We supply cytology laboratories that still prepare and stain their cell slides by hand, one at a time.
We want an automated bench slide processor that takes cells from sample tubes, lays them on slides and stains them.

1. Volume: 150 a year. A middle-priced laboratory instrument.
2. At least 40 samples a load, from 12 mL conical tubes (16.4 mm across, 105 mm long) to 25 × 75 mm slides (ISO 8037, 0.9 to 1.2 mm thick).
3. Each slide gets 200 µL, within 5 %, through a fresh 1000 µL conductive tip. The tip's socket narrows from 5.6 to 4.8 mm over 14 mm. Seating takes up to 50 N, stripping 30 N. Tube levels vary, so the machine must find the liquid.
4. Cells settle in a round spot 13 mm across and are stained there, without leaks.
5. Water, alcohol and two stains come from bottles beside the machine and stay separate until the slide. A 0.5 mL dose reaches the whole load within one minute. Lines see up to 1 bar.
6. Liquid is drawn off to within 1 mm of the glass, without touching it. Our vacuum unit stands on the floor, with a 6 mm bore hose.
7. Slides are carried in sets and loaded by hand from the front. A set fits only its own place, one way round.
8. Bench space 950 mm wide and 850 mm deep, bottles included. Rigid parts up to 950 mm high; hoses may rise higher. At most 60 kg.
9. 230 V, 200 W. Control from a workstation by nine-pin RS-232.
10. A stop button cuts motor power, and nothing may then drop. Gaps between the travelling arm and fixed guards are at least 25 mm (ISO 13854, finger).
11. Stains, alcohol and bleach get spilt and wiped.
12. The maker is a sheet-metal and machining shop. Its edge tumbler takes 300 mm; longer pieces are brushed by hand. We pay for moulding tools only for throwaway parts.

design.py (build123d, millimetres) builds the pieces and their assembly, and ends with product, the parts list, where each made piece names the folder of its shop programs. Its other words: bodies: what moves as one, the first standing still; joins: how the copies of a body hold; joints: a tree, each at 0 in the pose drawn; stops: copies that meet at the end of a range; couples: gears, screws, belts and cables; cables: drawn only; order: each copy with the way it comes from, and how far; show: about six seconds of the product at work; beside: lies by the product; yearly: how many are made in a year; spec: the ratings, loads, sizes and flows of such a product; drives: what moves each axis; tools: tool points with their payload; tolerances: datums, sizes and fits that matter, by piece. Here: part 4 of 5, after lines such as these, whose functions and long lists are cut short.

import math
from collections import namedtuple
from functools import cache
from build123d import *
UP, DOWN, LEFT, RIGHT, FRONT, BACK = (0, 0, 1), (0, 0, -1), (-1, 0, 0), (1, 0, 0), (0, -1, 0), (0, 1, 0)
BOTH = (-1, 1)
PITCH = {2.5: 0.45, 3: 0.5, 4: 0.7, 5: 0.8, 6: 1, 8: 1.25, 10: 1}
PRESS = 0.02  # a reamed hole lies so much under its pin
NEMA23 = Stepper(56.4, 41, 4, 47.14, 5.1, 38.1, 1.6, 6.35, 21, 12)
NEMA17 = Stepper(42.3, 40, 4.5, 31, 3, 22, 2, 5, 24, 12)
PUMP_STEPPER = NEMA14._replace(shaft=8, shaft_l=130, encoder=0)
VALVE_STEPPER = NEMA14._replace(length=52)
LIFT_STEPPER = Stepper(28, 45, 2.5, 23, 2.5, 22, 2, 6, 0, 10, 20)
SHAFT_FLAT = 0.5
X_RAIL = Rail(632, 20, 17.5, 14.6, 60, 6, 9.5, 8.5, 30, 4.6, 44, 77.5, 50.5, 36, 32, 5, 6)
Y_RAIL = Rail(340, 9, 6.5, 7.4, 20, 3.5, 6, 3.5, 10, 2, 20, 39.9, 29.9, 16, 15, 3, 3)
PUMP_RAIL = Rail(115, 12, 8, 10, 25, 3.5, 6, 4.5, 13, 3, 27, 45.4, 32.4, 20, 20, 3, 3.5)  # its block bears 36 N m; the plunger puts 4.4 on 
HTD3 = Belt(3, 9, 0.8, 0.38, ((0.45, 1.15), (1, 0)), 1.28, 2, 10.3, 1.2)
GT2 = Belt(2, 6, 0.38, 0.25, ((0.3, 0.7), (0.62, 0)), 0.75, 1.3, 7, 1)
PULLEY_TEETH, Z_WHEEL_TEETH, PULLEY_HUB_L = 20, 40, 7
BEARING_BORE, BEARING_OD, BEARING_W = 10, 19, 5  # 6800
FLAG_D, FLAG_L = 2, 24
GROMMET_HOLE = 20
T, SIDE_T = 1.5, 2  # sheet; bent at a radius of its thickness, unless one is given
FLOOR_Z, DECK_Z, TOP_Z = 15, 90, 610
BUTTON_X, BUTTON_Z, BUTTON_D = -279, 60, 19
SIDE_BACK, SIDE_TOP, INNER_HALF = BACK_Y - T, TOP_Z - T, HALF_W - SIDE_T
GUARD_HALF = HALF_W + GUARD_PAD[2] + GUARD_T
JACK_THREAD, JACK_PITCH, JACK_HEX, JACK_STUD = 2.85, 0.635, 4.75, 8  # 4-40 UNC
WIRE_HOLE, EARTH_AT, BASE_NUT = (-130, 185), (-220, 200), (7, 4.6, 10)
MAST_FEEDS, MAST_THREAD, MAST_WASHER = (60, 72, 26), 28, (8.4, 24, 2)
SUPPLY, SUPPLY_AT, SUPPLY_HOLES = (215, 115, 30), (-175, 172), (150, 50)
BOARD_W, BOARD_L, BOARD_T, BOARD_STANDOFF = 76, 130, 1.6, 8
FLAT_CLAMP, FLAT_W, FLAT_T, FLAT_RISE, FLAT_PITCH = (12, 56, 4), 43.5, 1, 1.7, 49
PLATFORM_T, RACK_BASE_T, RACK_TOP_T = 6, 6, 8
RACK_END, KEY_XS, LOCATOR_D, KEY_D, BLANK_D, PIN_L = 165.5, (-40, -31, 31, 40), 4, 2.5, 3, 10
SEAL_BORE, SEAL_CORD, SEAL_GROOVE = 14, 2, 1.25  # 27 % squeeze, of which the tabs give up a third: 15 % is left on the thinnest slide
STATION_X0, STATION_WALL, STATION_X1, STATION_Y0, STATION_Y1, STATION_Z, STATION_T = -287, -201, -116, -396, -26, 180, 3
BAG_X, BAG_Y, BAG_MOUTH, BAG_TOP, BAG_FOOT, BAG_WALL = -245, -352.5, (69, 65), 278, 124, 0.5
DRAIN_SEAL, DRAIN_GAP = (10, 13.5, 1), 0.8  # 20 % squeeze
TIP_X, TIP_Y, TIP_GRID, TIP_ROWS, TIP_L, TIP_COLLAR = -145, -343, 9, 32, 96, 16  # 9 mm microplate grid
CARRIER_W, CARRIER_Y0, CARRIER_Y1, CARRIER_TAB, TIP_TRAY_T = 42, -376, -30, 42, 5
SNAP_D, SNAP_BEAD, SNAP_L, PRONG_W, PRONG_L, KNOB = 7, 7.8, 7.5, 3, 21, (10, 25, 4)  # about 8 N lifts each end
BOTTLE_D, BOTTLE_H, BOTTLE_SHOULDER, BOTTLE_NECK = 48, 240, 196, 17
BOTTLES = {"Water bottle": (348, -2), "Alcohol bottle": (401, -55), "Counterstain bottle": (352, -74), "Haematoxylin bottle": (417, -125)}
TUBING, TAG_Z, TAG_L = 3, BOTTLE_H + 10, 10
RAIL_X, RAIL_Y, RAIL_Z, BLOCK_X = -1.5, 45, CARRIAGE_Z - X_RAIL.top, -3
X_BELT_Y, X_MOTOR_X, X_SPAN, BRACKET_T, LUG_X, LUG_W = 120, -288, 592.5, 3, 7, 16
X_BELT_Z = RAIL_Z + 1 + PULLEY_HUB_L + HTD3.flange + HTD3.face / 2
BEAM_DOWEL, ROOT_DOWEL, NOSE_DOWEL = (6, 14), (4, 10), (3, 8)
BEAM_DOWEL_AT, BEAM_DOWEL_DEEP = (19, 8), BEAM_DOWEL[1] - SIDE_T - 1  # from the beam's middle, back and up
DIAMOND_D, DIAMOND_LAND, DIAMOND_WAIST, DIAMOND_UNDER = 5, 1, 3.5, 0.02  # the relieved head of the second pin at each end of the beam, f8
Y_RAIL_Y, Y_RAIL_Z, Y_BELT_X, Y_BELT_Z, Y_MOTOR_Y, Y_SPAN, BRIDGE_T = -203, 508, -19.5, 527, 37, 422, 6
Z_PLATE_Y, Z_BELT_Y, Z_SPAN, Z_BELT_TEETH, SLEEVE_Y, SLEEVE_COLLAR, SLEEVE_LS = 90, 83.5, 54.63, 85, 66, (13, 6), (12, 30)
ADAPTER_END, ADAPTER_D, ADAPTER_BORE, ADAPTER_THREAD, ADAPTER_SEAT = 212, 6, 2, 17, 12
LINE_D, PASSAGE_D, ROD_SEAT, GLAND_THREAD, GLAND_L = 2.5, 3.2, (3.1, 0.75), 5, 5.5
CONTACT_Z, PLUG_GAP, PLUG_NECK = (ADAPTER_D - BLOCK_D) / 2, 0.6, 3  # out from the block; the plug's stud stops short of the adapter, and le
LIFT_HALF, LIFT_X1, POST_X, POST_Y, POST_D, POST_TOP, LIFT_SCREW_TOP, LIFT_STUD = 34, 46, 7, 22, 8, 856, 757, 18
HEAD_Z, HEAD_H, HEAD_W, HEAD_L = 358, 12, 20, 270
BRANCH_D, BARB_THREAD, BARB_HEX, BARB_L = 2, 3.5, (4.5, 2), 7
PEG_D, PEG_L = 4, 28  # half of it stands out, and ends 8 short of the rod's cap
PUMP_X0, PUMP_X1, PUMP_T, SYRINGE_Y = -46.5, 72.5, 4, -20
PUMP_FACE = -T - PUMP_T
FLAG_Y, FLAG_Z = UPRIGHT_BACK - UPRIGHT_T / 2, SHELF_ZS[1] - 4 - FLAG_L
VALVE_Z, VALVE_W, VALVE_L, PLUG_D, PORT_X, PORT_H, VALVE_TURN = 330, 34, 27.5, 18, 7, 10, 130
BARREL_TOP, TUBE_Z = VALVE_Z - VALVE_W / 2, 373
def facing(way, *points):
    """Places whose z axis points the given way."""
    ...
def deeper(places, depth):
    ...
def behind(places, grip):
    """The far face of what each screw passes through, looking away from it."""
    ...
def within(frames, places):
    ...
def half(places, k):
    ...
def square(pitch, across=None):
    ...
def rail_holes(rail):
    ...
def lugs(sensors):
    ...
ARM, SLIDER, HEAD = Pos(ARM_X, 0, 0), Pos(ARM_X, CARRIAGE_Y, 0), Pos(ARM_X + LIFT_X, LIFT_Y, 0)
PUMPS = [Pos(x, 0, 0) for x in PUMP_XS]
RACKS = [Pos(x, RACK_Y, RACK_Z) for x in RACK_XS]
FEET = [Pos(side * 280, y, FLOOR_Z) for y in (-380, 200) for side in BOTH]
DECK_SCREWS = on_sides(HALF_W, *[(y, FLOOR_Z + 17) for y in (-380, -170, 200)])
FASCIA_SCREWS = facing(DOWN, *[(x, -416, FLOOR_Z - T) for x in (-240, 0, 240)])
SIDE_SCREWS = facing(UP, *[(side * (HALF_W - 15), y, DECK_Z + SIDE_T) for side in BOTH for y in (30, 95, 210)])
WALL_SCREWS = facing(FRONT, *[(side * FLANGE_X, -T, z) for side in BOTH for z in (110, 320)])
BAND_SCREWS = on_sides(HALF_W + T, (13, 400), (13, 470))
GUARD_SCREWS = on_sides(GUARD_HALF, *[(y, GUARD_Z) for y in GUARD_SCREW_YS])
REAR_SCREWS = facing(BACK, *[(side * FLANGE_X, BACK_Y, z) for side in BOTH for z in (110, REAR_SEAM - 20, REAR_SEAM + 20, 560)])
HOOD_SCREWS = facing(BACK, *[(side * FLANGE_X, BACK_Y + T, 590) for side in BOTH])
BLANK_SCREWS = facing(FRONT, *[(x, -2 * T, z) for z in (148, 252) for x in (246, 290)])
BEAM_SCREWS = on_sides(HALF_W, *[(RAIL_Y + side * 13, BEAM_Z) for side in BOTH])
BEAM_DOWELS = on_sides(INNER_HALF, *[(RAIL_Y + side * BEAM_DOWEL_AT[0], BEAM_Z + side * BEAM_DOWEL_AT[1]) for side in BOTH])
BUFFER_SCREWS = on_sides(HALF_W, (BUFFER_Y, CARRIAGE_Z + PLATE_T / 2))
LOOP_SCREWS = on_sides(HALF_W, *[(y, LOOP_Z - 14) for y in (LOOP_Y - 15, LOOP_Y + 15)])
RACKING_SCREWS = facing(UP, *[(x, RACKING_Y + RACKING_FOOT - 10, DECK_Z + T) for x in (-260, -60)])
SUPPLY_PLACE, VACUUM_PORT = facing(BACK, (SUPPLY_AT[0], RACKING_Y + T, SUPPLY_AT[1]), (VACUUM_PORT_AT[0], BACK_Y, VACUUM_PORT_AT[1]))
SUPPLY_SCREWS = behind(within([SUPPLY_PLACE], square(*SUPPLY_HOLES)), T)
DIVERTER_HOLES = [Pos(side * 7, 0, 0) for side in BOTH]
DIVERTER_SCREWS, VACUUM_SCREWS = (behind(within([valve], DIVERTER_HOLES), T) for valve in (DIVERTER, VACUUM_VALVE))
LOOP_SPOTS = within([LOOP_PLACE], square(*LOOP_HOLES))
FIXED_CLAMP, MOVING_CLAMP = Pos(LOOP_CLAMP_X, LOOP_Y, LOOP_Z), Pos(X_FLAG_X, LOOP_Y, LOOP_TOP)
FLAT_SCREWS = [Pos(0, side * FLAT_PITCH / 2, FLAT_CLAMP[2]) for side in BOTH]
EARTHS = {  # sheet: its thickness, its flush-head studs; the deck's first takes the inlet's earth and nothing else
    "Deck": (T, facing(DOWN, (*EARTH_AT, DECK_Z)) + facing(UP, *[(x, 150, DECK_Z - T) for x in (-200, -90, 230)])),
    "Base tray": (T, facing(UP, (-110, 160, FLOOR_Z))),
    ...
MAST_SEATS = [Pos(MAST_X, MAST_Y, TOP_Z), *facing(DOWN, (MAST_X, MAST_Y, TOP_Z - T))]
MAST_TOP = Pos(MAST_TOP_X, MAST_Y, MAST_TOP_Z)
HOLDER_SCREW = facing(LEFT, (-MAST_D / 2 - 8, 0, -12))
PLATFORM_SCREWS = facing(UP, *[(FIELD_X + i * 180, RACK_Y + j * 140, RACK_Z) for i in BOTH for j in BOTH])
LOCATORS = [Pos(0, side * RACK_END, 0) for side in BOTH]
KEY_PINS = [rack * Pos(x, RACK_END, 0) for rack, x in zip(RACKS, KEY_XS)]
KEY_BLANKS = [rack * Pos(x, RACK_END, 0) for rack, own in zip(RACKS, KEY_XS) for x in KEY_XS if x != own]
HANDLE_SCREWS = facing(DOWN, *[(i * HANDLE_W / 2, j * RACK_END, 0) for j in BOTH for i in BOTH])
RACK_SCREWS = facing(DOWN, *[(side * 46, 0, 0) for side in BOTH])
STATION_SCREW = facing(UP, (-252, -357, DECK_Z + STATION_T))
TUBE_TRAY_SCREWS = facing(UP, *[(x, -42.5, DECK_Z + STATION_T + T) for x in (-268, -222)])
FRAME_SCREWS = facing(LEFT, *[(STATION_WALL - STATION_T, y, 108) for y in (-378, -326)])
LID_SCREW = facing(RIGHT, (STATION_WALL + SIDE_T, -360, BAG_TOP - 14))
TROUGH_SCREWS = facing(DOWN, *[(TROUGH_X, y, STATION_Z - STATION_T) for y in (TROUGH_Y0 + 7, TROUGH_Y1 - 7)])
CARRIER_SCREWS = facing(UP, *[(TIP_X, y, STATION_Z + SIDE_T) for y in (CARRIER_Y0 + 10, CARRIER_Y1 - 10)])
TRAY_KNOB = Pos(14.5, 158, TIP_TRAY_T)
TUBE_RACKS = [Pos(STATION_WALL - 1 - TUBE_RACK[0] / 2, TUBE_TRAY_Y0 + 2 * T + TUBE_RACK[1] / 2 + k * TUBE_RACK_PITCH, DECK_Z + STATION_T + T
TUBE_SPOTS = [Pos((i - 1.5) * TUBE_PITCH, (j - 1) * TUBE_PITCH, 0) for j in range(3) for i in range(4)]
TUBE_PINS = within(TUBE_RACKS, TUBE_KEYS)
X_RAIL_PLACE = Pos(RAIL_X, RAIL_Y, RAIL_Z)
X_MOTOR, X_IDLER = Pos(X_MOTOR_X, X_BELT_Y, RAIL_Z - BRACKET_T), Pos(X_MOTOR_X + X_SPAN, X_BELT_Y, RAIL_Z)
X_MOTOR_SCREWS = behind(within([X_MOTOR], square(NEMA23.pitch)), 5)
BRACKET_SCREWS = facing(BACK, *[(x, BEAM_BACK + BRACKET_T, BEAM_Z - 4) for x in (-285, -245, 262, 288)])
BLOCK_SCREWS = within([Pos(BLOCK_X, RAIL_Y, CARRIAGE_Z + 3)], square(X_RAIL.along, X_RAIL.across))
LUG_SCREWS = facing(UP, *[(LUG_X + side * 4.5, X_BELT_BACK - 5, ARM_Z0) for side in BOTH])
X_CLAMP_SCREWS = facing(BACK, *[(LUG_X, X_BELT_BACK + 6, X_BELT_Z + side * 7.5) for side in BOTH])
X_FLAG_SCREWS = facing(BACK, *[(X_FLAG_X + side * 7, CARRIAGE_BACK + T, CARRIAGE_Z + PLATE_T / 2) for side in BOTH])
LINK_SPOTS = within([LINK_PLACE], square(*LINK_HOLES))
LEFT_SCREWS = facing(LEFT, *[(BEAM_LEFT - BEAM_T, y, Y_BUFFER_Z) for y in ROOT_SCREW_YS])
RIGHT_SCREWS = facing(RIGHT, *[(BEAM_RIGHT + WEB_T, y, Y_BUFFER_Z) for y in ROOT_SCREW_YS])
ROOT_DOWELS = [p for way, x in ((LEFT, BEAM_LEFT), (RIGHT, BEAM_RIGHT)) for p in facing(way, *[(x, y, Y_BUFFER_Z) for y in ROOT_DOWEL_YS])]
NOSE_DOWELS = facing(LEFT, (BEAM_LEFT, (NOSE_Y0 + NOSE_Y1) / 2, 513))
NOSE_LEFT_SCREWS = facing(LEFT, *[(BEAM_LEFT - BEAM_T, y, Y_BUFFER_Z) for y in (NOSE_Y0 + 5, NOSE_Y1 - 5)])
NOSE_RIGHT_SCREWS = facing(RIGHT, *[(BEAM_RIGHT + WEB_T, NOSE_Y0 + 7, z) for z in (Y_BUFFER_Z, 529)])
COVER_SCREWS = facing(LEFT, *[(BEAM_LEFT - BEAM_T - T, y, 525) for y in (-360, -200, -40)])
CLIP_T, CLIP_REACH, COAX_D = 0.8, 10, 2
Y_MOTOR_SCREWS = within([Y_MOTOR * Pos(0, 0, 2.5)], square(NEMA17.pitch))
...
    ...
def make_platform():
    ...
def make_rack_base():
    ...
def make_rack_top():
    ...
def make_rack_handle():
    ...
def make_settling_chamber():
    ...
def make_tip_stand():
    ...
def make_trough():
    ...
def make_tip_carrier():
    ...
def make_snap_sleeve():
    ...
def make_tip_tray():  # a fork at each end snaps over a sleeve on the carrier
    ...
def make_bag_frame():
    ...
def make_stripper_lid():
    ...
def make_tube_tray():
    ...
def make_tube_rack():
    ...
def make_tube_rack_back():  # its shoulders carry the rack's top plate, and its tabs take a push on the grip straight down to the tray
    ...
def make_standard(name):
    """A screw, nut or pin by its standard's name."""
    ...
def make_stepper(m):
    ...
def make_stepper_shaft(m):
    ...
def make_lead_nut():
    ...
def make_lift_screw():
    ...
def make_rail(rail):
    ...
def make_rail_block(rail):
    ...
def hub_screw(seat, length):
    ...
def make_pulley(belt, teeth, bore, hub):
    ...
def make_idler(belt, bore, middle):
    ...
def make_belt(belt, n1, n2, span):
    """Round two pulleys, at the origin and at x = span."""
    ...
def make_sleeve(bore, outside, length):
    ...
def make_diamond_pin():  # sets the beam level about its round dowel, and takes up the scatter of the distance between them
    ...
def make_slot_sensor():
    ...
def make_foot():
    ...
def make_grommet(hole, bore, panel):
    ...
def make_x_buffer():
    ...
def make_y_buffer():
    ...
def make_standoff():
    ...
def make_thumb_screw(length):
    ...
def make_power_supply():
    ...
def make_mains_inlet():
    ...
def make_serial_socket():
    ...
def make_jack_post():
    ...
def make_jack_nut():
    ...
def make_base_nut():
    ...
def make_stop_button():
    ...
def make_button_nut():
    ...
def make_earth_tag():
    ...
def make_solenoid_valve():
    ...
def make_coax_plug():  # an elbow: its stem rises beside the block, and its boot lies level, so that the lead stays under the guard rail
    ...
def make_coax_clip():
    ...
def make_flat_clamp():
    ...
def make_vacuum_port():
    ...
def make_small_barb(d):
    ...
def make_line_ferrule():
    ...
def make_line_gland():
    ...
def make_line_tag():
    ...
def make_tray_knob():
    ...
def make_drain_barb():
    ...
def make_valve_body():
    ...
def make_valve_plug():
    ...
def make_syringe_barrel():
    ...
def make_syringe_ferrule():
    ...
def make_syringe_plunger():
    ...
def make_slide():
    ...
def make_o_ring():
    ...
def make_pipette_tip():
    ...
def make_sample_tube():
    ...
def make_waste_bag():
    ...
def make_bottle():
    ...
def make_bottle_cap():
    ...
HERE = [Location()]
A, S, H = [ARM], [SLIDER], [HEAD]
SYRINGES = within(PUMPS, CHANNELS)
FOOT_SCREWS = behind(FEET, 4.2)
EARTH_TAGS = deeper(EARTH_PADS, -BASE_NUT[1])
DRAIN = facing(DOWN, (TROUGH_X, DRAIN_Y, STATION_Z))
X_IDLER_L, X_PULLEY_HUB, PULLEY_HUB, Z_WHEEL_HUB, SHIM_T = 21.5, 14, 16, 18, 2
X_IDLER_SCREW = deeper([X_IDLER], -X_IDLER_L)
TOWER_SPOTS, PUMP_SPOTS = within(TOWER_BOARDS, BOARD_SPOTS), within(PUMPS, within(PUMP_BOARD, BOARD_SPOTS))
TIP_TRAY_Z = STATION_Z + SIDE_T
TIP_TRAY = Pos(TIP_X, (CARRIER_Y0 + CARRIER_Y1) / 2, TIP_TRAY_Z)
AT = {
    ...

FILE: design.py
    "Drain seal": deeper(DRAIN, (DRAIN_SEAL[2] - DRAIN_GAP) / 2),
    "Drain barb": deeper(DRAIN, -DRAIN_GAP),
    "Lid thumb screw": LID_SCREW,
    "Snap sleeve": CARRIER_SCREWS,
    "Tip tray": [TIP_TRAY],
    "Tray knob": [TIP_TRAY * TRAY_KNOB],
    "Pipette tip": [Pos(TIP_X + side * TIP_GRID, TIP_Y + k * TIP_GRID, TIP_TRAY_Z + TIP_TRAY_T) for k in range(6) for side in BOTH],
    **dict.fromkeys(("Tube rack", "Tube rack back"), TUBE_RACKS),
    "Sample tube": within(TUBE_RACKS[:1], TUBE_SPOTS),
    "Waste bag": [Pos(BAG_X, BAG_Y, 0)],
    **{name: [Pos(x, y, 0)] for name, (x, y) in BOTTLES.items()},
    "Bottle cap": [Pos(x, y, BOTTLE_H) for x, y in BOTTLES.values()],
    "Line tag": [Pos(x, y, TAG_Z) for x, y in BOTTLES.values()],
}

CLINCHED = {  # name: standard part, the sheet that it is pressed into, places
    "Tray nut": ("CLINCH M4", "Base tray", behind(DECK_SCREWS + FASCIA_SCREWS, 2 * T)),
    "Foot nut": ("CLINCH M5", "Base tray", deeper(FEET, -T)),
    "Deck nut": ("CLINCH M4", "Deck", facing(DOWN, *[(p.position.X, p.position.Y, DECK_Z - T) for p in SIDE_SCREWS + RACKING_SCREWS + PLATFORM_SCREWS + STATION_SCREW + TUBE_TRAY_SCREWS])),
    **{f"{sheet} earth stud": ("STUD M4x15", sheet, studs) for sheet, (_, studs) in EARTHS.items()},
    **{f"{word} side nut": ("CLINCH M4", f"{word} side", behind(half(WALL_SCREWS, k) + half(BAND_SCREWS, k) + half(REAR_SCREWS, k) + deeper(half(HOOD_SCREWS, k), T), T + SIDE_T)) for k, word in enumerate(("Left", "Right"))},
    **{f"{word} guard nut": ("CLINCH M5", f"{word} side", behind(half(GUARD_SCREWS, k), GUARD_HALF - INNER_HALF)) for k, word in enumerate(("Left", "Right"))},
    "Wall nut": ("CLINCH M3", "Pump wall", behind(within(PUMPS, PUMP_SCREWS), PUMP_T + T) + behind(BLANK_SCREWS, 2 * T)),
    "Clinch standoff": (f"STANDOFF M3x{BOARD_STANDOFF}", "Board tray", deeper(TOWER_SPOTS, BOARD_STANDOFF)),
    "Cable shelf nut": ("CLINCH M4", "Cable shelf", behind(LOOP_SCREWS, SIDE_T + T)),
    "Loop standoff": (f"STANDOFF M3x{BOARD_STANDOFF}", "Cable shelf", deeper(LOOP_SPOTS, BOARD_STANDOFF)),
    "Fixed clamp nut": ("CLINCH M3", "Cable shelf", behind(within([FIXED_CLAMP], FLAT_SCREWS), FLAT_CLAMP[2] + T)),
    "Moving clamp nut": ("CLINCH M3", "X flag", behind(within([ARM * MOVING_CLAMP], FLAT_SCREWS), FLAT_CLAMP[2] + T)),
    "X motor nut": ("CLINCH M4", "X motor bracket", behind(X_MOTOR_SCREWS, 5 + BRACKET_T)),
    "X idler nut": ("CLINCH M5", "X idler bracket", behind([X_IDLER], BRACKET_T)),
    "Stand nut": ("CLINCH M4", "Tip stand", behind(FRAME_SCREWS, 2 * STATION_T) + behind(CARRIER_SCREWS, SIDE_T + STATION_T)),
    "Lid nut": ("CLINCH M3", "Bag frame", behind(LID_SCREW, SIDE_T + STATION_T)),
}
FASTENERS = {  # name: standard part, places
    **{name: (part, places) for name, (part, _, places) in CLINCHED.items()},
    "Foot screw": ("ISO7380 M5x10", FOOT_SCREWS),
    "Deck screw": ("ISO7380 M4x8", DECK_SCREWS),
    "Fascia screw": ("ISO7380 M4x8", FASCIA_SCREWS),
    "Earth nut": ("ISO10511 M4", deeper(EARTH_TAGS, -0.8)),
    "Side screw": ("ISO7380 M4x8", SIDE_SCREWS),
    "Wall screw": ("ISO7380 M4x8", WALL_SCREWS),
    "Band screw": ("ISO7380 M4x8", BAND_SCREWS),
    "Rear screw": ("ISO7380 M4x8", REAR_SCREWS),
    "Hood screw": ("ISO7380 M4x10", HOOD_SCREWS),
    "Guard screw": ("ISO7380 M5x16", GUARD_SCREWS),
    "Blank screw": ("ISO7380 M3x6", BLANK_SCREWS),
    "Mast nut": ("ISO4032 M8", deeper(MAST_SEATS, -MAST_WASHER[2])),
    "Holder set screw": ("ISO4026 M4x8", within([MAST_TOP], HOLDER_SCREW)),
    "Board tray screw": ("ISO7380 M4x8", RACKING_SCREWS),
    "Supply screw": ("ISO7380 M4x6", SUPPLY_SCREWS),
    "Diverter screw": ("ISO7380 M3x6", DIVERTER_SCREWS),
    "Vacuum valve screw": ("ISO7380 M3x6", VACUUM_SCREWS),
    "Vacuum port nut": ("ISO4032 M8", behind([VACUUM_PORT], T)),
    "Flat clamp screw": ("ISO7380 M3x8", within(AT["Flat cable clamp"], FLAT_SCREWS)),
    "Board screw": ("ISO7380 M3x6", deeper(TOWER_SPOTS + within(A, LINK_SPOTS) + PUMP_SPOTS + LOOP_SPOTS, -BOARD_T)),
    "Cable shelf screw": ("ISO7380 M4x8", LOOP_SCREWS),
    "Beam screw": ("ISO7380 M6x16", BEAM_SCREWS),
    "Beam dowel": ("ISO2338 %gx%g" % BEAM_DOWEL, deeper(BEAM_DOWELS[::2], BEAM_DOWEL_DEEP)),
    "Root dowel": ("ISO2338 %gx%g" % ROOT_DOWEL, within(A, deeper(ROOT_DOWELS, ROOT_DOWEL[1] / 2))),
    "Nose dowel": ("ISO2338 %gx%g" % NOSE_DOWEL, within(A, deeper(NOSE_DOWELS, NOSE_DOWEL[1] / 2))),
    "Buffer screw": ("ISO7380 M4x6", BUFFER_SCREWS),
    "X rail screw": ("ISO4762 M5x20", within([X_RAIL_PLACE], rail_holes(X_RAIL))),
    "Bracket screw": ("ISO4762 M5x12", BRACKET_SCREWS),
    "X motor screw": ("ISO4762 M4x12", X_MOTOR_SCREWS),
    "X pulley set screw": ("ISO4026 M3x4", within(AT["X pulley"], hub_screw(NEMA23.shaft / 2 - SHAFT_FLAT, 4))),
    "X idler screw": ("ISO4762 M5x30", X_IDLER_SCREW),
    "Sensor screw": ("ISO4762 M3x8", lugs(AT["Slot sensor"])),
    "X block screw": ("ISO4762 M5x8", within(A, BLOCK_SCREWS)),
    "Lug screw": ("ISO4762 M3x16", within(A, LUG_SCREWS)),
    "X clamp screw": ("ISO4762 M3x12", within(A, X_CLAMP_SCREWS)),
    "X flag screw": ("ISO7380 M3x8", within(A, X_FLAG_SCREWS)),
    "Left beam screw": ("ISO7380 M4x16", within(A, LEFT_SCREWS)),
    "Right beam screw": ("ISO7380 M4x12", within(A, RIGHT_SCREWS)),
    "Left nose screw": ("ISO10642 M3x14", within(A, NOSE_LEFT_SCREWS)),
    "Right nose screw": ("ISO7380 M3x10", within(A, NOSE_RIGHT_SCREWS)),
    "Arm cover screw": ("ISO7380 M3x8", within(A, COVER_SCREWS[::2] + deeper(COVER_SCREWS[1:2], -CLIP_T))),
    "Y rail screw": ("ISO4762 M3x8", within(AT["Y rail"], rail_holes(Y_RAIL))),
    "Y motor screw": ("ISO4762 M3x6", within(A, Y_MOTOR_SCREWS)),
    "Y pulley set screw": ("ISO4026 M3x5", within(AT["Y pulley"], hub_screw(NEMA17.shaft / 2 - SHAFT_FLAT, 5))),
    "Y idler screw": ("ISO4762 M3x20", deeper(AT["Y idler"], -Y_IDLER_L)),
    "Bridge screw": ("ISO4762 M3x12", within(A, BRIDGE_SCREWS)),
    "Y block screw": ("ISO4762 M3x10", within(S, Y_PLATE_SCREWS)),
    "Y clamp screw": ("ISO4762 M2.5x8", within(S, Y_CLAMP_SCREWS)),
    "Y flag": (f"ISO2338 {FLAG_D}x{FLAG_L}", within(S, deeper(Y_FLAG, 6.5))),
    "Z guide screw": ("ISO4762 M3x16", within(S, GUIDE_SCREWS)),
    "Bush set screw": ("ISO4026 M3x10", within(S, BUSH_SCREW)),
    "Z plate screw": ("ISO4762 M4x16", within(A, Z_PLATE_SCREWS)),
    "Z motor screw": ("ISO4762 M3x12", within(A, Z_MOTOR_SCREWS)),
    "Z pulley set screw": ("ISO4026 M3x5", within(AT["Z pulley"], hub_screw(NEMA17.shaft / 2 - SHAFT_FLAT, 5))),
    "Z wheel set screw": ("ISO4026 M3x4", within(AT["Z wheel"], hub_screw(BEARING_BORE / 2, 4))),
    "Sleeve set screw": ("ISO4026 M3x4", within(AT["Rear sleeve"], SLEEVE_SCREW)),
    "Cap set screw": ("ISO4026 M3x3", within(AT["Rod cap"], CAP_SCREW)),
    "Adapter lock nut": ("ISO4035 M6", behind(AT["Insulating block"], 0)),
    "Plug lock nut": ("ISO4035 M4", AT["Coax plug"]),
    "Block set screw": ("ISO4026 M3x5", within(AT["Insulating block"], BLOCK_SCREW)),
    "Lift screw nut": ("ISO10511 M4", within(H, facing(DOWN, (0, 0, HEAD_Z)))),
    "Lift guide screw": ("ISO10642 M3x14", within(H, LIFT_BLOCK_SCREWS)),
    "Lift motor screw": ("ISO4762 M2.5x8", within(H, LIFT_MOTOR_SCREWS)),
    "Lift plate screw": ("ISO4762 M3x12", within(H, LIFT_PLATE_SCREWS)),
    "Lift cover screw": ("ISO7380 M3x8", within(H, LIFT_COVER_SCREWS)),
    "Collar set screw": ("ISO4026 M3x3", within(AT["Stop collar"], COLLAR_SCREW)),
    "Post set screw": ("ISO4026 M3x5", within(H, POST_SCREWS)),
    "Probe set screw": ("ISO4026 M3x4", within(H, PROBE_SCREWS)),
    "Manifold screw": ("ISO4762 M3x20", within(H, MANIFOLD_SCREWS)),
    "Tube peg": (f"ISO2338 {PEG_D}x{PEG_L}", within(H, deeper(TUBE_PEG, PEG_L / 2))),
    "Pump screw": ("ISO7380 M3x8", within(PUMPS, PUMP_SCREWS)),
    "Pump shelf screw": ("ISO10642 M3x10", within(PUMPS, SHELF_SCREWS)),
    "Pump back screw": ("ISO7380 M4x16", within(PUMPS, BACK_PLATE_SCREWS)),
    "Pump rail screw": ("ISO4762 M3x10", within(AT["Pump rail"], rail_holes(PUMP_RAIL))),
    "Pump block screw": ("ISO4762 M3x12", within(SYRINGES, UPRIGHT_SCREWS)),
    "Pump motor screw": ("ISO4762 M3x8", within(PUMPS, PUMP_MOTOR_SCREWS)),
    "Lead nut screw": ("ISO4762 M3x10", within(SYRINGES, NUT_SCREWS)),
    "Plunger flag": (f"ISO2338 {FLAG_D}x{FLAG_L}", within(SYRINGES, [Pos(0, FLAG_Y, FLAG_Z)])),
    "Valve motor screw": ("ISO10642 M3x8", within(PUMPS, VALVE_MOTOR_SCREWS)),
    "Valve screw": ("ISO4762 M3x35", within(AT["Valve body"], deeper(VALVE_HOLES, -VALVE_L))),
    "Platform screw": ("ISO10642 M4x12", PLATFORM_SCREWS),
    "Rack locator": (f"ISO2338 {LOCATOR_D}x{PIN_L}", within(RACKS, deeper(LOCATORS, PLATFORM_T))),
    "Rack key pin": (f"ISO2338 {KEY_D}x{PIN_L}", deeper(KEY_PINS, PLATFORM_T)),
    "Key blank": (f"ISO2338 {BLANK_D}x{RACK_BASE_T}", KEY_BLANKS),
    "Tube rack pin": (f"ISO2338 {LOCATOR_D}x{PIN_L}", deeper(TUBE_PINS, T + STATION_T)),
    "Rack screw": ("ISO10642 M3x12", within(RACKS, RACK_SCREWS)),
    "Handle screw": ("ISO10642 M3x20", within(RACKS, HANDLE_SCREWS)),
    "Stand screw": ("ISO7380 M4x8", STATION_SCREW),
    "Tube tray screw": ("ISO4762 M4x10", TUBE_TRAY_SCREWS),
    "Bag frame screw": ("ISO7380 M4x10", FRAME_SCREWS),
    "Trough screw": ("ISO7380 M4x12", TROUGH_SCREWS),
    "Carrier screw": ("ISO4762 M4x16", deeper(CARRIER_SCREWS, -SNAP_L)),
}
AT.update({name: places for name, (_, places) in FASTENERS.items()})


def placed(name, piece=None):
    return [place * (piece or make_standard(FASTENERS[name][0])) for place in AT.get(name, HERE)]


if __name__ == "__main__":
    assembly = Compound(children=[
        *placed("Base tray", make_base_tray()),  # Base tray
        *placed("Deck rib", make_deck_rib()),  # Deck rib
        *placed("Deck", make_deck()),  # Deck
        *placed("Fascia", make_fascia()),  # Fascia
        *placed("Left side", make_left_side()),  # Left side
        *placed("Right side", make_right_side()),  # Right side
        *placed("Pump wall", make_pump_wall()),  # Pump wall
        *placed("Lower blank panel", make_lower_blank_panel()),  # Lower blank panel
        *placed("Upper blank panel", make_upper_blank_panel()),  # Upper blank panel
        *placed("Band", make_band()),  # Band
        *placed("Hood", make_hood()),  # Hood
        *placed("Service cover", make_service_cover()),  # Service cover
        *placed("Rear cover", make_rear_cover()),  # Rear cover
        *placed("Guard rail", make_guard_rail()),  # Guard rail
        *placed("Guard pad", make_guard_pad()),  # Guard pad
        *placed("Board tray", make_board_tray()),  # Board tray
        *placed("Cable shelf", make_cable_shelf()),  # Cable shelf
        *placed("Mast", make_mast()),  # Mast
        *placed("Tube holder", make_tube_holder()),  # Tube holder
        *placed("Drive board", make_drive_board()),  # Drive board
        *placed("Control board", make_control_board()),  # Control board
        *placed("Link board", make_link_board()),  # Link board
        *placed("Loop board", make_loop_board()),  # Loop board
        *placed("X beam", make_x_beam()),  # X beam
        *placed("X motor bracket", make_x_motor_bracket()),  # X motor bracket
        *placed("X idler bracket", make_x_idler_bracket()),  # X idler bracket
        *placed("X carriage", make_x_carriage()),  # X carriage
        *placed("X belt lug", make_x_belt_lug()),  # X belt lug
        *placed("X belt clamp", make_x_belt_clamp()),  # X belt clamp
        *placed("X flag", make_x_flag()),  # X flag
        *placed("Left beam", make_left_beam()),  # Left beam
        *placed("Right beam", make_right_beam()),  # Right beam
        *placed("Arm cover", make_arm_cover()),  # Arm cover
        *placed("Arm nose", make_arm_nose()),  # Arm nose
        *placed("Y motor bridge", make_y_motor_bridge()),  # Y motor bridge
        *placed("Y carriage", make_y_carriage()),  # Y carriage
        *placed("Y belt clamp", make_y_belt_clamp()),  # Y belt clamp
        *placed("Z motor plate", make_z_motor_plate()),  # Z motor plate
        *placed("Z shaft", make_z_shaft()),  # Z shaft
        *placed("Front sleeve", make_front_sleeve()),  # Front sleeve
        *placed("Rear sleeve", make_rear_sleeve()),  # Rear sleeve
        *placed("Z pinion", make_z_pinion()),  # Z pinion
        *placed("Z guide", make_z_guide()),  # Z guide
        *placed("Pinion bush", make_pinion_bush()),  # Pinion bush
        *placed("Z rod", make_z_rod()),  # Z rod
        *placed("Rod cap", make_rod_cap()),  # Rod cap
        *placed("Insulating block", make_insulating_block()),  # Insulating block
        *placed("Tip adapter", make_tip_adapter()),  # Tip adapter
        *placed("Contact spring", make_contact_spring()),  # Contact spring
        *placed("Lift guide", make_lift_guide()),  # Lift guide
        *placed("Lift motor plate", make_lift_motor_plate()),  # Lift motor plate
        *placed("Lift cover", make_lift_cover()),  # Lift cover
        *placed("Lift post", make_lift_post()),  # Lift post
        *placed("Stop collar", make_stop_collar()),  # Stop collar
        *placed("Head bar", make_head_bar()),  # Head bar
        *placed("Probe holder", make_probe_holder()),  # Probe holder
        *placed("Vacuum tip", make_vacuum_tip()),  # Vacuum tip
        *placed("Dispense tip", make_dispense_tip()),  # Dispense tip
        *placed("Manifold", make_manifold()),  # Manifold
        *placed("Bundle yoke", make_bundle_yoke()),  # Bundle yoke
        *placed("Pump plate", make_pump_plate()),  # Pump plate
        *placed("Pump foot", make_pump_foot()),  # Pump foot
        *placed("Pump shelf", make_pump_shelf()),  # Pump shelf
        *placed("Pump back", make_pump_back()),  # Pump back
        *placed("Plunger carriage", make_plunger_carriage()),  # Plunger carriage
        *placed("Platform", make_platform()),  # Platform
        *placed("Rack base", make_rack_base()),  # Rack base
        *placed("Rack top", make_rack_top()),  # Rack top
        *placed("Rack handle", make_rack_handle()),  # Rack handle
        *placed("Settling chamber", make_settling_chamber()),  # Settling chamber
        *placed("Tip stand", make_tip_stand()),  # Tip stand
        *placed("Trough", make_trough()),  # Trough
        *placed("Tip carrier", make_tip_carrier()),  # Tip carrier
        *placed("Snap sleeve", make_snap_sleeve()),  # Snap sleeve
        *placed("Tip tray", make_tip_tray()),  # Tip tray
        *placed("Bag frame", make_bag_frame()),  # Bag frame
        *placed("Stripper lid", make_stripper_lid()),  # Stripper lid
        *placed("Tube tray", make_tube_tray()),  # Tube tray
        *placed("Tube rack", make_tube_rack()),  # Tube rack
        *placed("Tube rack back", make_tube_rack_back()),  # Tube rack back
        *placed("Foot", make_foot()),  # Foot
        *placed("Stop button", make_stop_button()),  # Stop button
        *placed("Stop button nut", make_button_nut()),  # Stop button nut
        *placed("Mains inlet", make_mains_inlet()),  # Mains inlet
        *placed("Serial socket", make_serial_socket()),  # Serial socket
        *placed("Socket screw", make_jack_post()),  # Socket screw
        *placed("Socket nut", make_jack_nut()),  # Socket nut
        *placed("Earth base nut", make_base_nut()),  # Earth base nut
        *placed("Earth tag", make_earth_tag()),  # Earth tag
        *placed("Grommet", make_grommet(GROMMET_HOLE, 15, T)),  # Grommet
        *placed("Intake grommet", make_grommet(GROMMET_HOLE + 5, 19, SIDE_T)),  # Intake grommet
        *placed("Power supply", make_power_supply()),  # Power supply
        *placed("Diverter valve", make_solenoid_valve()),  # Diverter valve
        *placed("Vacuum valve", make_solenoid_valve()),  # Vacuum valve
        *placed("Vacuum port", make_vacuum_port()),  # Vacuum port
        *placed("Board standoff", make_standoff()),  # Board standoff
        *placed("Slot sensor", make_slot_sensor()),  # Slot sensor
        *placed("Mast washer", make_sleeve(*MAST_WASHER)),  # Mast washer
        *placed("Flat cable clamp", make_flat_clamp()),  # Flat cable clamp
        *placed("X rail", make_rail(X_RAIL)),  # X rail
        *placed("X rail block", make_rail_block(X_RAIL)),  # X rail block
        *placed("X motor", make_stepper(NEMA23)),  # X motor
        *placed("X motor shaft", make_stepper_shaft(NEMA23)),  # X motor shaft
        *placed("X pulley", make_pulley(HTD3, PULLEY_TEETH, NEMA23.shaft, X_PULLEY_HUB)),  # X pulley
        *placed("X idler", make_idler(HTD3, 5, X_BELT_Z - RAIL_Z)),  # X idler
        *placed("X idler sleeve", make_sleeve(5.1, 9, X_IDLER_L)),  # X idler sleeve
        *placed("X belt", make_belt(HTD3, PULLEY_TEETH, PULLEY_TEETH, X_SPAN)),  # X belt
        *placed("X buffer", make_x_buffer()),  # X buffer
        *placed("Y rail", make_rail(Y_RAIL)),  # Y rail
        *placed("Y rail block", make_rail_block(Y_RAIL)),  # Y rail block
        *placed("Y motor", make_stepper(NEMA17)),  # Y motor
        *placed("Y motor shaft", make_stepper_shaft(NEMA17)),  # Y motor shaft
        *placed("Y pulley", make_pulley(GT2, PULLEY_TEETH, NEMA17.shaft, PULLEY_HUB)),  # Y pulley
        *placed("Y idler", make_idler(GT2, 3, Y_IDLER_L / 2)),  # Y idler
        *placed("Y idler sleeve", make_sleeve(3.1, 7, Y_IDLER_L)),  # Y idler sleeve
        *placed("Y belt", make_belt(GT2, PULLEY_TEETH, PULLEY_TEETH, Y_SPAN)),  # Y belt
        *placed("Y buffer", make_y_buffer()),  # Y buffer
        *placed("Z motor", make_stepper(NEMA17)),  # Z motor
        *placed("Z motor shaft", make_stepper_shaft(NEMA17)),  # Z motor shaft
        *placed("Z pulley", make_pulley(GT2, PULLEY_TEETH, NEMA17.shaft, PULLEY_HUB)),  # Z pulley
        *placed("Z wheel", make_pulley(GT2, Z_WHEEL_TEETH, BEARING_BORE + PRESS, Z_WHEEL_HUB)),  # Z wheel
        *placed("Z belt", make_belt(GT2, Z_WHEEL_TEETH, PULLEY_TEETH, Z_SPAN)),  # Z belt
        *placed("Z shim", make_sleeve(BEARING_BORE + 0.05, SLEEVE_COLLAR[0], SHIM_T)),  # Z shim
        *placed("Shaft bearing outer ring", make_sleeve(13, BEARING_OD, BEARING_W)),  # Shaft bearing outer ring
        *placed("Shaft bearing inner ring", make_sleeve(BEARING_BORE, 12.9, BEARING_W)),  # Shaft bearing inner ring
        *placed("Coax plug", make_coax_plug()),  # Coax plug
        *placed("Coax clip", make_coax_clip()),  # Coax clip
        *placed("Line ferrule", make_line_ferrule()),  # Line ferrule
        *placed("Line gland", make_line_gland()),  # Line gland
        *placed("Lift motor", make_stepper(LIFT_STEPPER)),  # Lift motor
        *placed("Lift screw", make_lift_screw()),  # Lift screw
        *placed("Inlet barb", make_small_barb(2)),  # Inlet barb
        *placed("Branch barb", make_small_barb(1.5)),  # Branch barb
        *placed("Pump rail", make_rail(PUMP_RAIL)),  # Pump rail
        *placed("Pump rail block", make_rail_block(PUMP_RAIL)),  # Pump rail block
        *placed("Lead nut", make_lead_nut()),  # Lead nut
        *placed("Pump motor", make_stepper(PUMP_STEPPER)),  # Pump motor
        *placed("Lead screw", make_stepper_shaft(PUMP_STEPPER)),  # Lead screw
        *placed("Valve motor", make_stepper(VALVE_STEPPER)),  # Valve motor
        *placed("Valve motor shaft", make_stepper_shaft(VALVE_STEPPER)),  # Valve motor shaft
        *placed("Valve body", make_valve_body()),  # Valve body
        *placed("Valve plug", make_valve_plug()),  # Valve plug
        *placed("Syringe barrel", make_syringe_barrel()),  # Syringe barrel
        *placed("Syringe ferrule", make_syringe_ferrule()),  # Syringe ferrule
        *placed("Syringe plunger", make_syringe_plunger()),  # Syringe plunger
        *placed("Plunger thumb screw", make_thumb_screw(16)),  # Plunger thumb screw
        *placed("Lid thumb screw", make_thumb_screw(8)),  # Lid thumb screw
        *placed("Tray knob", make_tray_knob()),  # Tray knob
        *placed("Microscope slide", make_slide()),  # Microscope slide
        *placed("Chamber seal", make_o_ring()),  # Chamber seal
        *placed("Drain seal", make_sleeve(*DRAIN_SEAL)),  # Drain seal
        *placed("Drain barb", make_drain_barb()),  # Drain barb
        *placed("Pipette tip", make_pipette_tip()),  # Pipette tip
        *placed("Sample tube", make_sample_tube()),  # Sample tube
        *placed("Waste bag", make_waste_bag()),  # Waste bag
        *placed("Water bottle", make_bottle()),  # Water bottle
        *placed("Alcohol bottle", make_bottle()),  # Alcohol bottle
        *placed("Counterstain bottle", make_bottle()),  # Counterstain bottle
        *placed("Haematoxylin bottle", make_bottle()),  # Haematoxylin bottle
        *placed("Bottle cap", make_bottle_cap()),  # Bottle cap
        *placed("Line tag", make_line_tag()),  # Line tag
        *placed("Tray nut"),  # Tray nut
        *placed("Foot nut"),  # Foot nut
        *placed("Deck nut"),  # Deck nut
        *placed("Deck earth stud"),  # Deck earth stud
        *placed("Base tray earth stud"),  # Base tray earth stud
        *placed("Left side earth stud"),  # Left side earth stud
        *placed("Right side earth stud"),  # Right side earth stud
        *placed("Pump wall earth stud"),  # Pump wall earth stud
        *placed("Service cover earth stud"),  # Service cover earth stud
        *placed("Rear cover earth stud"),  # Rear cover earth stud

        *placed("Hood earth stud"),  # Hood earth stud
        *placed("Left side nut"),  # Left side nut
        *placed("Right side nut"),  # Right side nut
        *placed("Left guard nut"),  # Left guard nut
        *placed("Right guard nut"),  # Right guard nut
        *placed("Wall nut"),  # Wall nut
        *placed("Clinch standoff"),  # Clinch standoff
        *placed("Cable shelf nut"),  # Cable shelf nut
        *placed("Loop standoff"),  # Loop standoff
        *placed("Fixed clamp nut"),  # Fixed clamp nut
        *placed("Moving clamp nut"),  # Moving clamp nut
        *placed("X motor nut"),  # X motor nut
        *placed("X idler nut"),  # X idler nut
        *placed("Stand nut"),  # Stand nut
        *placed("Lid nut"),  # Lid nut
        *placed("Foot screw"),  # Foot screw
        *placed("Deck screw"),  # Deck screw
        *placed("Fascia screw"),  # Fascia screw
        *placed("Earth nut"),  # Earth nut
        *placed("Side screw"),  # Side screw
        *placed("Wall screw"),  # Wall screw
        *placed("Band screw"),  # Band screw
        *placed("Rear screw"),  # Rear screw
        *placed("Hood screw"),  # Hood screw
        *placed("Guard screw"),  # Guard screw
        *placed("Blank screw"),  # Blank screw
        *placed("Mast nut"),  # Mast nut
        *placed("Holder set screw"),  # Holder set screw
        *placed("Board tray screw"),  # Board tray screw
        *placed("Supply screw"),  # Supply screw
        *placed("Diverter screw"),  # Diverter screw
        *placed("Vacuum valve screw"),  # Vacuum valve screw
        *placed("Vacuum port nut"),  # Vacuum port nut
        *placed("Flat clamp screw"),  # Flat clamp screw
        *placed("Board screw"),  # Board screw
        *placed("Cable shelf screw"),  # Cable shelf screw
        *placed("Beam screw"),  # Beam screw
        *placed("Beam dowel"),  # Beam dowel
        *placed("Beam diamond pin", make_diamond_pin()),  # Beam diamond pin
        *placed("Root dowel"),  # Root dowel
        *placed("Nose dowel"),  # Nose dowel
        *placed("Buffer screw"),  # Buffer screw
        *placed("X rail screw"),  # X rail screw
        *placed("Bracket screw"),  # Bracket screw
        *placed("X motor screw"),  # X motor screw
        *placed("X pulley set screw"),  # X pulley set screw
        *placed("X idler screw"),  # X idler screw
        *placed("Sensor screw"),  # Sensor screw
        *placed("X block screw"),  # X block screw
        *placed("Lug screw"),  # Lug screw
        *placed("X clamp screw"),  # X clamp screw
        *placed("X flag screw"),  # X flag screw
        *placed("Left beam screw"),  # Left beam screw
        *placed("Right beam screw"),  # Right beam screw
        *placed("Left nose screw"),  # Left nose screw
        *placed("Right nose screw"),  # Right nose screw
        *placed("Arm cover screw"),  # Arm cover screw
        *placed("Y rail screw"),  # Y rail screw
        *placed("Y motor screw"),  # Y motor screw
        *placed("Y pulley set screw"),  # Y pulley set screw
        *placed("Y idler screw"),  # Y idler screw
        *placed("Bridge screw"),  # Bridge screw
        *placed("Y block screw"),  # Y block screw
        *placed("Y clamp screw"),  # Y clamp screw
        *placed("Y flag"),  # Y flag
        *placed("Z guide screw"),  # Z guide screw
        *placed("Bush set screw"),  # Bush set screw
        *placed("Z plate screw"),  # Z plate screw
        *placed("Z motor screw"),  # Z motor screw
        *placed("Z pulley set screw"),  # Z pulley set screw
        *placed("Z wheel set screw"),  # Z wheel set screw
        *placed("Sleeve set screw"),  # Sleeve set screw
        *placed("Cap set screw"),  # Cap set screw
        *placed("Adapter lock nut"),  # Adapter lock nut
        *placed("Plug lock nut"),  # Plug lock nut
        *placed("Block set screw"),  # Block set screw
        *placed("Lift screw nut"),  # Lift screw nut
        *placed("Lift guide screw"),  # Lift guide screw
        *placed("Lift motor screw"),  # Lift motor screw
        *placed("Lift plate screw"),  # Lift plate screw
        *placed("Lift cover screw"),  # Lift cover screw
        *placed("Collar set screw"),  # Collar set screw
        *placed("Post set screw"),  # Post set screw
        *placed("Probe set screw"),  # Probe set screw
        *placed("Manifold screw"),  # Manifold screw
        *placed("Tube peg"),  # Tube peg
        *placed("Pump screw"),  # Pump screw
        *placed("Pump shelf screw"),  # Pump shelf screw
        *placed("Pump back screw"),  # Pump back screw
        *placed("Pump rail screw"),  # Pump rail screw
        *placed("Pump block screw"),  # Pump block screw
        *placed("Pump motor screw"),  # Pump motor screw
        *placed("Lead nut screw"),  # Lead nut screw
        *placed("Plunger flag"),  # Plunger flag
        *placed("Valve motor screw"),  # Valve motor screw
        *placed("Valve screw"),  # Valve screw
        *placed("Platform screw"),  # Platform screw
        *placed("Rack locator"),  # Rack locator
        *placed("Rack key pin"),  # Rack key pin
        *placed("Key blank"),  # Key blank
        *placed("Tube rack pin"),  # Tube rack pin
        *placed("Rack screw"),  # Rack screw
        *placed("Handle screw"),  # Handle screw
        *placed("Stand screw"),  # Stand screw
        *placed("Tube tray screw"),  # Tube tray screw
        *placed("Bag frame screw"),  # Bag frame screw
        *placed("Trough screw"),  # Trough screw
        *placed("Carrier screw"),  # Carrier screw
    ])


# ================================================================ the product
def copies(*names):
    return [f"{name}-{k + 1}" for name in names for k in range(len(AT.get(name, HERE)))]


def share(name, k, of):
    """The copies that belong to the k-th of several equal units."""
    count = len(AT[name]) // of
    return copies(name)[k * count:(k + 1) * count]


def place_of(copy):
    name, number = copy.rsplit("-", 1)
    return AT.get(name, HERE)[int(number) - 1]


def xyz(point):
    return [round(c, 3) for c in (point.position if isinstance(point, Location) else Vector(point))]


def axis_of(place):
    return xyz(Plane(place).z_dir)


def thread(male, d, start, end, pitch=None):
    return {"male": male, "d": d, "pitch": pitch or PITCH[d], "from": xyz(start), "to": xyz(end)}


def tapped_holes(places, d, depth):
    return [thread(False, d, p, q) for p, q in zip(places, deeper(places, depth))]


def made(material, finish, *names, **more):
    return {name: {"folder": name.lower().replace(" ", "_"), "material": material, "finish": finish, **more} for name in names}


def bought(what, material, finish, grams, **more):
    return {"bought": what, "material": material, "finish": finish, "grams": grams, **more}


def stepper(name, shaft, what, m, grams):
    threads = [] if m is NEMA23 else tapped_holes(square(m.pitch), m.screw, 4.5)
    return {name: bought(what, "steel", "black paint", grams[0], threads=threads), shaft: bought(what, "steel", "steel", grams[1])}


def pulley(what, hub, bore, grams):
    return bought(what, "aluminium", "aluminium", grams, threads=tapped_holes(hub_screw(0, hub / 2), 3, (hub - bore) / 2 + 0.3))


def rail_pair(axis, rail, grams):
    what = f"profile rail {rail.width} x {rail.length} with block"
    threads = tapped_holes(deeper(square(rail.along, rail.across), -rail.top), rail.thread, rail.deep)
    return {f"{axis} rail": bought(what, "steel", "steel", grams[0]), f"{axis} rail block": bought(what, "steel", "steel", grams[1], threads=threads)}


def thumb_screw(length):
    return bought(f"knurled thumb screw DIN 464 M3x{length}", "stainless steel", "stainless steel", 3, threads=[thread(True, 3, (0, 0, 0), (0, 0, -length))])


def small_barb(bore):
    return bought(f"sealing hose barb M3 for {bore} mm bore", "stainless steel 316", "stainless steel", 0.5, threads=[thread(True, 3, (0, 0, 0), (0, 0, -BARB_THREAD))])


def solenoid_valve(ways):
    return bought(f"{ways}-way PTFE solenoid valve 24 V 3 W", "PTFE", "white plastic", 60, threads=tapped_holes(behind(DIVERTER_HOLES, 0), 3, 6))


def bottle(finish):
    return bought("reagent bottle 330 mL", "HDPE", finish, 30, threads=[thread(True, BOTTLE_NECK, (0, 0, BOTTLE_H - 3), (0, 0, BOTTLE_H - 18), 3)])


STEEL, SHEET_ALU, ALU, ACETAL, STAINLESS = "steel DC01", "aluminium 5052-H32", "aluminium 6061-T6", "acetal (POM)", "stainless steel 304"
BEIGE, BLUE, GREY, WHITE = "#d9d0c4 paint", "#2f4a78 paint", "#aeaaa8 paint", "#ece8e4 paint"
PUMP_DRIVE = "NEMA 14 lead screw stepper motor, Tr8x2 x 130, 1 A, with nut"
LIFT_DRIVE = "NEMA 11 non-captive linear stepper actuator, 1 A, 6 x 400 screw of lead 6, with encoder and 24 V power-off brake 0.06 N m"
SYRINGE, VALVE = "5 mL glass syringe with PTFE plunger, 60 mm stroke", "3-way PTFE plug valve with end stops, for a syringe pump"
SYRINGE_PORT = facing(FRONT, (0, -VALVE_W / 2, PUMP_FACE - SYRINGE_Y))
PIECES = {
    **made(STEEL, BEIGE, "Deck", "Left side", "Right side", "Pump wall", "Lower blank panel", "Upper blank panel", "Hood", "Service cover", "Rear cover"),
    **made(STEEL, BLUE, "Fascia", "Band"),
    **made(STEEL, "zinc steel", "Base tray", "Deck rib", "Board tray", "Cable shelf", "X motor bracket", "X idler bracket", "X flag"),
    **made(SHEET_ALU, BLUE, "Guard rail", "Guard pad"),
    **made(SHEET_ALU, GREY, "Arm cover", "Tip stand", "Bag frame", "Tube tray", "Tube rack", "Tube rack back"),
    **made(SHEET_ALU, "#cfcac6 paint", "Stripper lid"),
    **made(SHEET_ALU, WHITE, "Lift cover"),
    **made(SHEET_ALU, "#e8c818 paint", "Tip carrier"),
    **made(SHEET_ALU, "#c9c0b4 paint", "Pump plate"),
    **made("aluminium 6063-T6", WHITE, "Right beam"),
    **made(ALU, "aluminium", "X beam", "X carriage", "X belt lug", "X belt clamp", "Left beam", "Arm nose", "Y motor bridge", "Y carriage", "Y belt clamp", "Z motor plate", "Lift motor plate", "Stop collar"),
    **made(ALU, "aluminium", "Head bar", "Bundle yoke", "Pump foot", "Pump shelf", "Pump back", "Plunger carriage", "Platform", "Rack base", "Rack top"),
    **made(ALU, "black anodised aluminium", "Rod cap"),
    **made(ACETAL, "black plastic", "Z guide", "Pinion bush"),
    **made(ACETAL, "#a8a4a8 plastic", "Tube holder"),
    **made(ACETAL, "white plastic", "Lift guide"),
    **made("PVC", "white plastic", "Probe holder", "Manifold"),
    **made("PVC", "white plastic", "Insulating block", threads=[thread(False, ADAPTER_D, (0, 0, 0), (0, 0, ADAPTER_SEAT + 1))]),
    **made(STAINLESS, "stainless steel", "Mast", "Z shaft", "Z rod", "Lift post", "Rack handle", "Contact spring"),
    **made("stainless steel 303", "stainless steel", "Front sleeve", "Rear sleeve", "Snap sleeve"),
    **made("stainless steel 316", "stainless steel", "Vacuum tip", "Dispense tip"),
    **made("stainless steel 316", "stainless steel", "Tip adapter", threads=[thread(True, ADAPTER_D, (0, 0, ADAPTER_L - ADAPTER_THREAD), (0, 0, ADAPTER_L))]),
    **made("brass C360", "brass", "Z pinion"),
    **made("PP", "#ebe6da plastic", "Trough", "Tip tray"),
    **made("HDPE", "#dcd6ea plastic", "Settling chamber"),
    **made("FR4", "green plastic", "Drive board", "Control board", "Link board", "Loop board"),
    **{name: {"bought": part} for name, (part, _, _) in CLINCHED.items()},
    **{name: {"bought": part, "material": STAINLESS, "finish": "stainless steel"} for name, (part, _) in FASTENERS.items() if name not in CLINCHED},  # A2, for stains and bleach
    **stepper("X motor", "X motor shaft", "NEMA 23 stepper motor 56 x 41, 0.55 N m, 1.5 A, with encoder", NEMA23, (463, 7)),
    **stepper("Y motor", "Y motor shaft", "NEMA 17 stepper motor 42 x 40, 0.42 N m, 1.5 A, with encoder", NEMA17, (290, 5)),
    **stepper("Z motor", "Z motor shaft", "NEMA 17 stepper motor 42 x 40, 0.42 N m, 1.5 A, with encoder", NEMA17, (290, 5)),
    **stepper("Valve motor", "Valve motor shaft", "NEMA 14 stepper motor 35 x 52, 0.4 N m, 1.5 A, with encoder", VALVE_STEPPER, (350, 4)),
    **stepper("Pump motor", "Lead screw", PUMP_DRIVE, PUMP_STEPPER, (170, 48)),
    "Lead nut": bought(PUMP_DRIVE, "brass", "brass", 12),
    "Lift motor": bought(LIFT_DRIVE, "steel", "black paint", 260, threads=tapped_holes(square(LIFT_STEPPER.pitch), 2.5, 4.5)),
    "Lift screw": bought(LIFT_DRIVE, "stainless steel", "blackened steel", 75, threads=[thread(True, 4, (0, 0, 0), (0, 0, -LIFT_STUD))]),
    **rail_pair("X", X_RAIL, (1398, 300)),
    **rail_pair("Y", Y_RAIL, (130, 26)),
    **rail_pair("Pump", PUMP_RAIL, (75, 54)),
    "X pulley": pulley("timing pulley HTD 3M, 20 teeth, bore 6.35", X_PULLEY_HUB, NEMA23.shaft, 10),
    "Y pulley": pulley("timing pulley GT2, 20 teeth, bore 5", PULLEY_HUB, NEMA17.shaft, 6),
    "Z pulley": pulley("timing pulley GT2, 20 teeth, bore 5", PULLEY_HUB, NEMA17.shaft, 6),
    "Z wheel": pulley("timing pulley GT2, 40 teeth, bore 10", Z_WHEEL_HUB, BEARING_BORE, 14),
    "X idler": bought("toothed idler HTD 3M, 20 teeth, with ball bearings", "aluminium", "aluminium", 9),
    "X idler sleeve": bought("toothed idler HTD 3M, 20 teeth, with ball bearings", "steel", "steel", 7),
    "Y idler": bought("toothed idler GT2, 20 teeth, with ball bearings", "aluminium", "aluminium", 3),
    "Y idler sleeve": bought("toothed idler GT2, 20 teeth, with ball bearings", "steel", "steel", 2),
    "X belt": bought(f"timing belt HTD {2 * X_SPAN + PULLEY_TEETH * HTD3.pitch:g}-3M-9", "rubber", "black rubber", 28, flexible=True),
    "Y belt": bought("timing belt GT2 884 x 6", "rubber", "black rubber", 8, flexible=True),
    "Z belt": bought(f"timing belt GT2 {Z_BELT_TEETH * GT2.pitch} x 6", "rubber", "black rubber", 2, flexible=True),
    "X buffer": bought("rubber buffer 15 x 10, M4 female", "rubber", "black rubber", 5, threads=tapped_holes(facing(DOWN, (0, 0, 0)), 4, 5)),
    "Y buffer": bought("rubber buffer 10 x 10, M4 male", "rubber", "black rubber", 2, threads=[thread(True, 4, (0, 0, 0), (0, 0, -6))]),
    "Beam diamond pin": bought("diamond locating pin %g x %g, press-in shank m6, head %g f8" % (*BEAM_DOWEL, DIAMOND_D), "stainless steel", "stainless steel", 3),
    "Z shim": bought("spacer ring 10 x 13 x 2", "steel", "steel", 1),
    "Shaft bearing outer ring": {"bought": "BEARING 6800"},
    "Shaft bearing inner ring": {"bought": "BEARING 6800"},
    "Inlet barb": small_barb(1.6),
    "Branch barb": small_barb(1.2),
    "Line ferrule": bought("flangeless ferrule for 2.5 mm tube", "ETFE", "white plastic", 0.1),
    "Line gland": bought("compression gland M5 for 2.5 mm tube", "acetal (POM)", "black plastic", 1, threads=[thread(True, GLAND_THREAD, (0, 0, 0), (0, 0, -GLAND_L))]),
    "Line tag": bought("clip-on marker tag for 3 mm tube", "PP", "#8c8878 plastic", 0.2),
    "Tray knob": bought("pull knob 10 x 25, M4 male", "acetal (POM)", "#ebe6da plastic", 2, threads=[thread(True, 4, (0, 0, 0), (0, 0, -KNOB[2]))]),
    "Valve body": bought(VALVE, "PTFE", "#b8b0a6 plastic", 50, threads=tapped_holes(SYRINGE_PORT, 6, 6)),
    "Valve plug": bought(VALVE, "PTFE", "white plastic", 12),
    "Syringe barrel": bought(SYRINGE, "glass", "clear", 25, threads=[thread(True, 6, (0, 0, BARREL_TOP), (0, 0, BARREL_TOP + 5.5))]),
    "Syringe ferrule": bought(SYRINGE, "stainless steel", "stainless steel", 12),
    "Syringe plunger": bought(SYRINGE, "stainless steel", "blackened steel", 35),
    "Plunger thumb screw": thumb_screw(16),
    "Lid thumb screw": thumb_screw(8),
    "Slot sensor": bought("slotted photo sensor 5 V with lead", "plastic", "black plastic", 3),
    "Coax plug": bought("coaxial contact plug M4 with lead", "brass", "black plastic", 3, threads=[thread(True, 4, (0, 0, PLUG_NECK), (0, 0, CONTACT_Z + PLUG_GAP))]),
    "Coax clip": bought("nylon P-clip for 2 mm cable", "PA6", "black plastic", 0.2),
    "Board standoff": bought("hexagon standoff M3x8, male and female", "brass", "nickel", 1.5, threads=[thread(True, 3, (0, 0, 0), (0, 0, -6)), *tapped_holes([Pos(0, 0, BOARD_STANDOFF)], 3, 6)]),
    "Power supply": bought("enclosed power supply 100-240 V in, 24 V 200 W out", "aluminium", "aluminium", 660, threads=tapped_holes(behind(square(*SUPPLY_HOLES), 0), 4, 5)),
    "Diverter valve": solenoid_valve(3),
    "Vacuum valve": solenoid_valve(2),
    "Vacuum port": bought("bulkhead hose barb M8, 6 mm to 2 mm bore", "PP", "white plastic", 2, threads=[thread(True, 8, (0, 0, 0), (0, 0, -12))]),
    "Mains inlet": bought("snap-in IEC C14 inlet with switch and fuse T4A 250 V", "plastic", "black plastic", 28),
    "Serial socket": bought("D-sub 9 panel socket", "steel", "zinc steel", 7),
    "Socket screw": bought("D-sub jack post 4-40 UNC", "brass", "nickel", 1, threads=[thread(True, JACK_THREAD, (0, 0, 0), (0, 0, -JACK_STUD), JACK_PITCH)]),
    "Socket nut": bought("hexagon nut 4-40 UNC", "brass", "nickel", 0.3, threads=[thread(False, JACK_THREAD, (0, 0, 0), (0, 0, 2.4), JACK_PITCH)]),
    "Earth base nut": bought("serrated flange nut M4", "steel", "zinc steel", 1.2, threads=[thread(False, 4, (0, 0, 0), (0, 0, BASE_NUT[1]))]),  # bites the bare pad; the tag is clamped between two nuts
    "Stop button": bought("latching push switch 19 mm, 24 V 5 A", "aluminium", "black plastic", 18, threads=[thread(True, BUTTON_D, (0, 0, 0), (0, 0, -14), 1)]),
    "Stop button nut": bought("panel nut M19x1", "brass", "nickel", 3, threads=[thread(False, BUTTON_D, (0, 0, 0), (0, 0, 3), 1)]),
    "Earth tag": bought("ring terminal M4", "copper", "tin", 1),
    "Grommet": bought("rubber grommet 20 x 15 x 1.5", "rubber", "black rubber", 2),
    "Intake grommet": bought("rubber grommet 25 x 19 x 2", "rubber", "black rubber", 3),
    "Foot": bought("rubber foot 30 x 15 for M5", "rubber", "black rubber", 10),
    "Mast washer": bought("large washer ISO 7093 M8", "stainless steel", "stainless steel", 6),
    "Flat cable clamp": bought("screw-on clamp for 34-way flat cable", "PA6", "white plastic", 2.5),
    "Drain seal": bought("EPDM sealing washer 10 x 13.5 x 1", "rubber EPDM", "black rubber", 0.1),
    "Drain barb": bought("hose barb M10x1 for 6 mm bore", "PP", "white plastic", 2, threads=[thread(True, 10, (0, 0, 0), (0, 0, -8))]),
    "Microscope slide": bought("microscope slide 25 x 75", "glass", "clear", 4.7, prop=True),
    "Chamber seal": {"bought": f"ORING {SEAL_BORE}x{SEAL_CORD}", "material": "silicone", "finish": "white plastic"},  # 50 Shore A; it is supplied in its chamber
    "Pipette tip": bought("conductive disposable tip 1000 microlitre", "PP", "#2a1c34 plastic", 0.8, prop=True),
    "Sample tube": bought("conical centrifuge tube 12 mL", "PP", "clear", 4, prop=True),
    "Waste bag": bought("autoclave bag for used tips", "PP", "#d4506a plastic", 18, flexible=True),
    "Water bottle": bottle("#aca6b0 plastic"),
    "Alcohol bottle": bottle("#b9b9be plastic"),
    "Counterstain bottle": bottle("#7d8794 plastic"),
    "Haematoxylin bottle": bottle("#46306a plastic"),
    "Bottle cap": bought("bottle cap with tube port", "PP", "#c4bec8 plastic", 3, threads=[thread(False, BOTTLE_NECK, (0, 0, -22), (0, 0, -1), 3)]),
}

SENSORS, SENSOR_SCREWS = copies("Slot sensor"), copies("Sensor screw")
TOWER_BOARD_SCREWS, LINK_BOARD_SCREWS, PUMP_BOARD_SCREWS, LOOP_BOARD_SCREWS = (copies("Board screw")[a:b] for a, b in ((0, 8), (8, 12), (12, 20), (20, 24)))
CHANNEL_NUMBERS = range(1, len(SYRINGES) + 1)
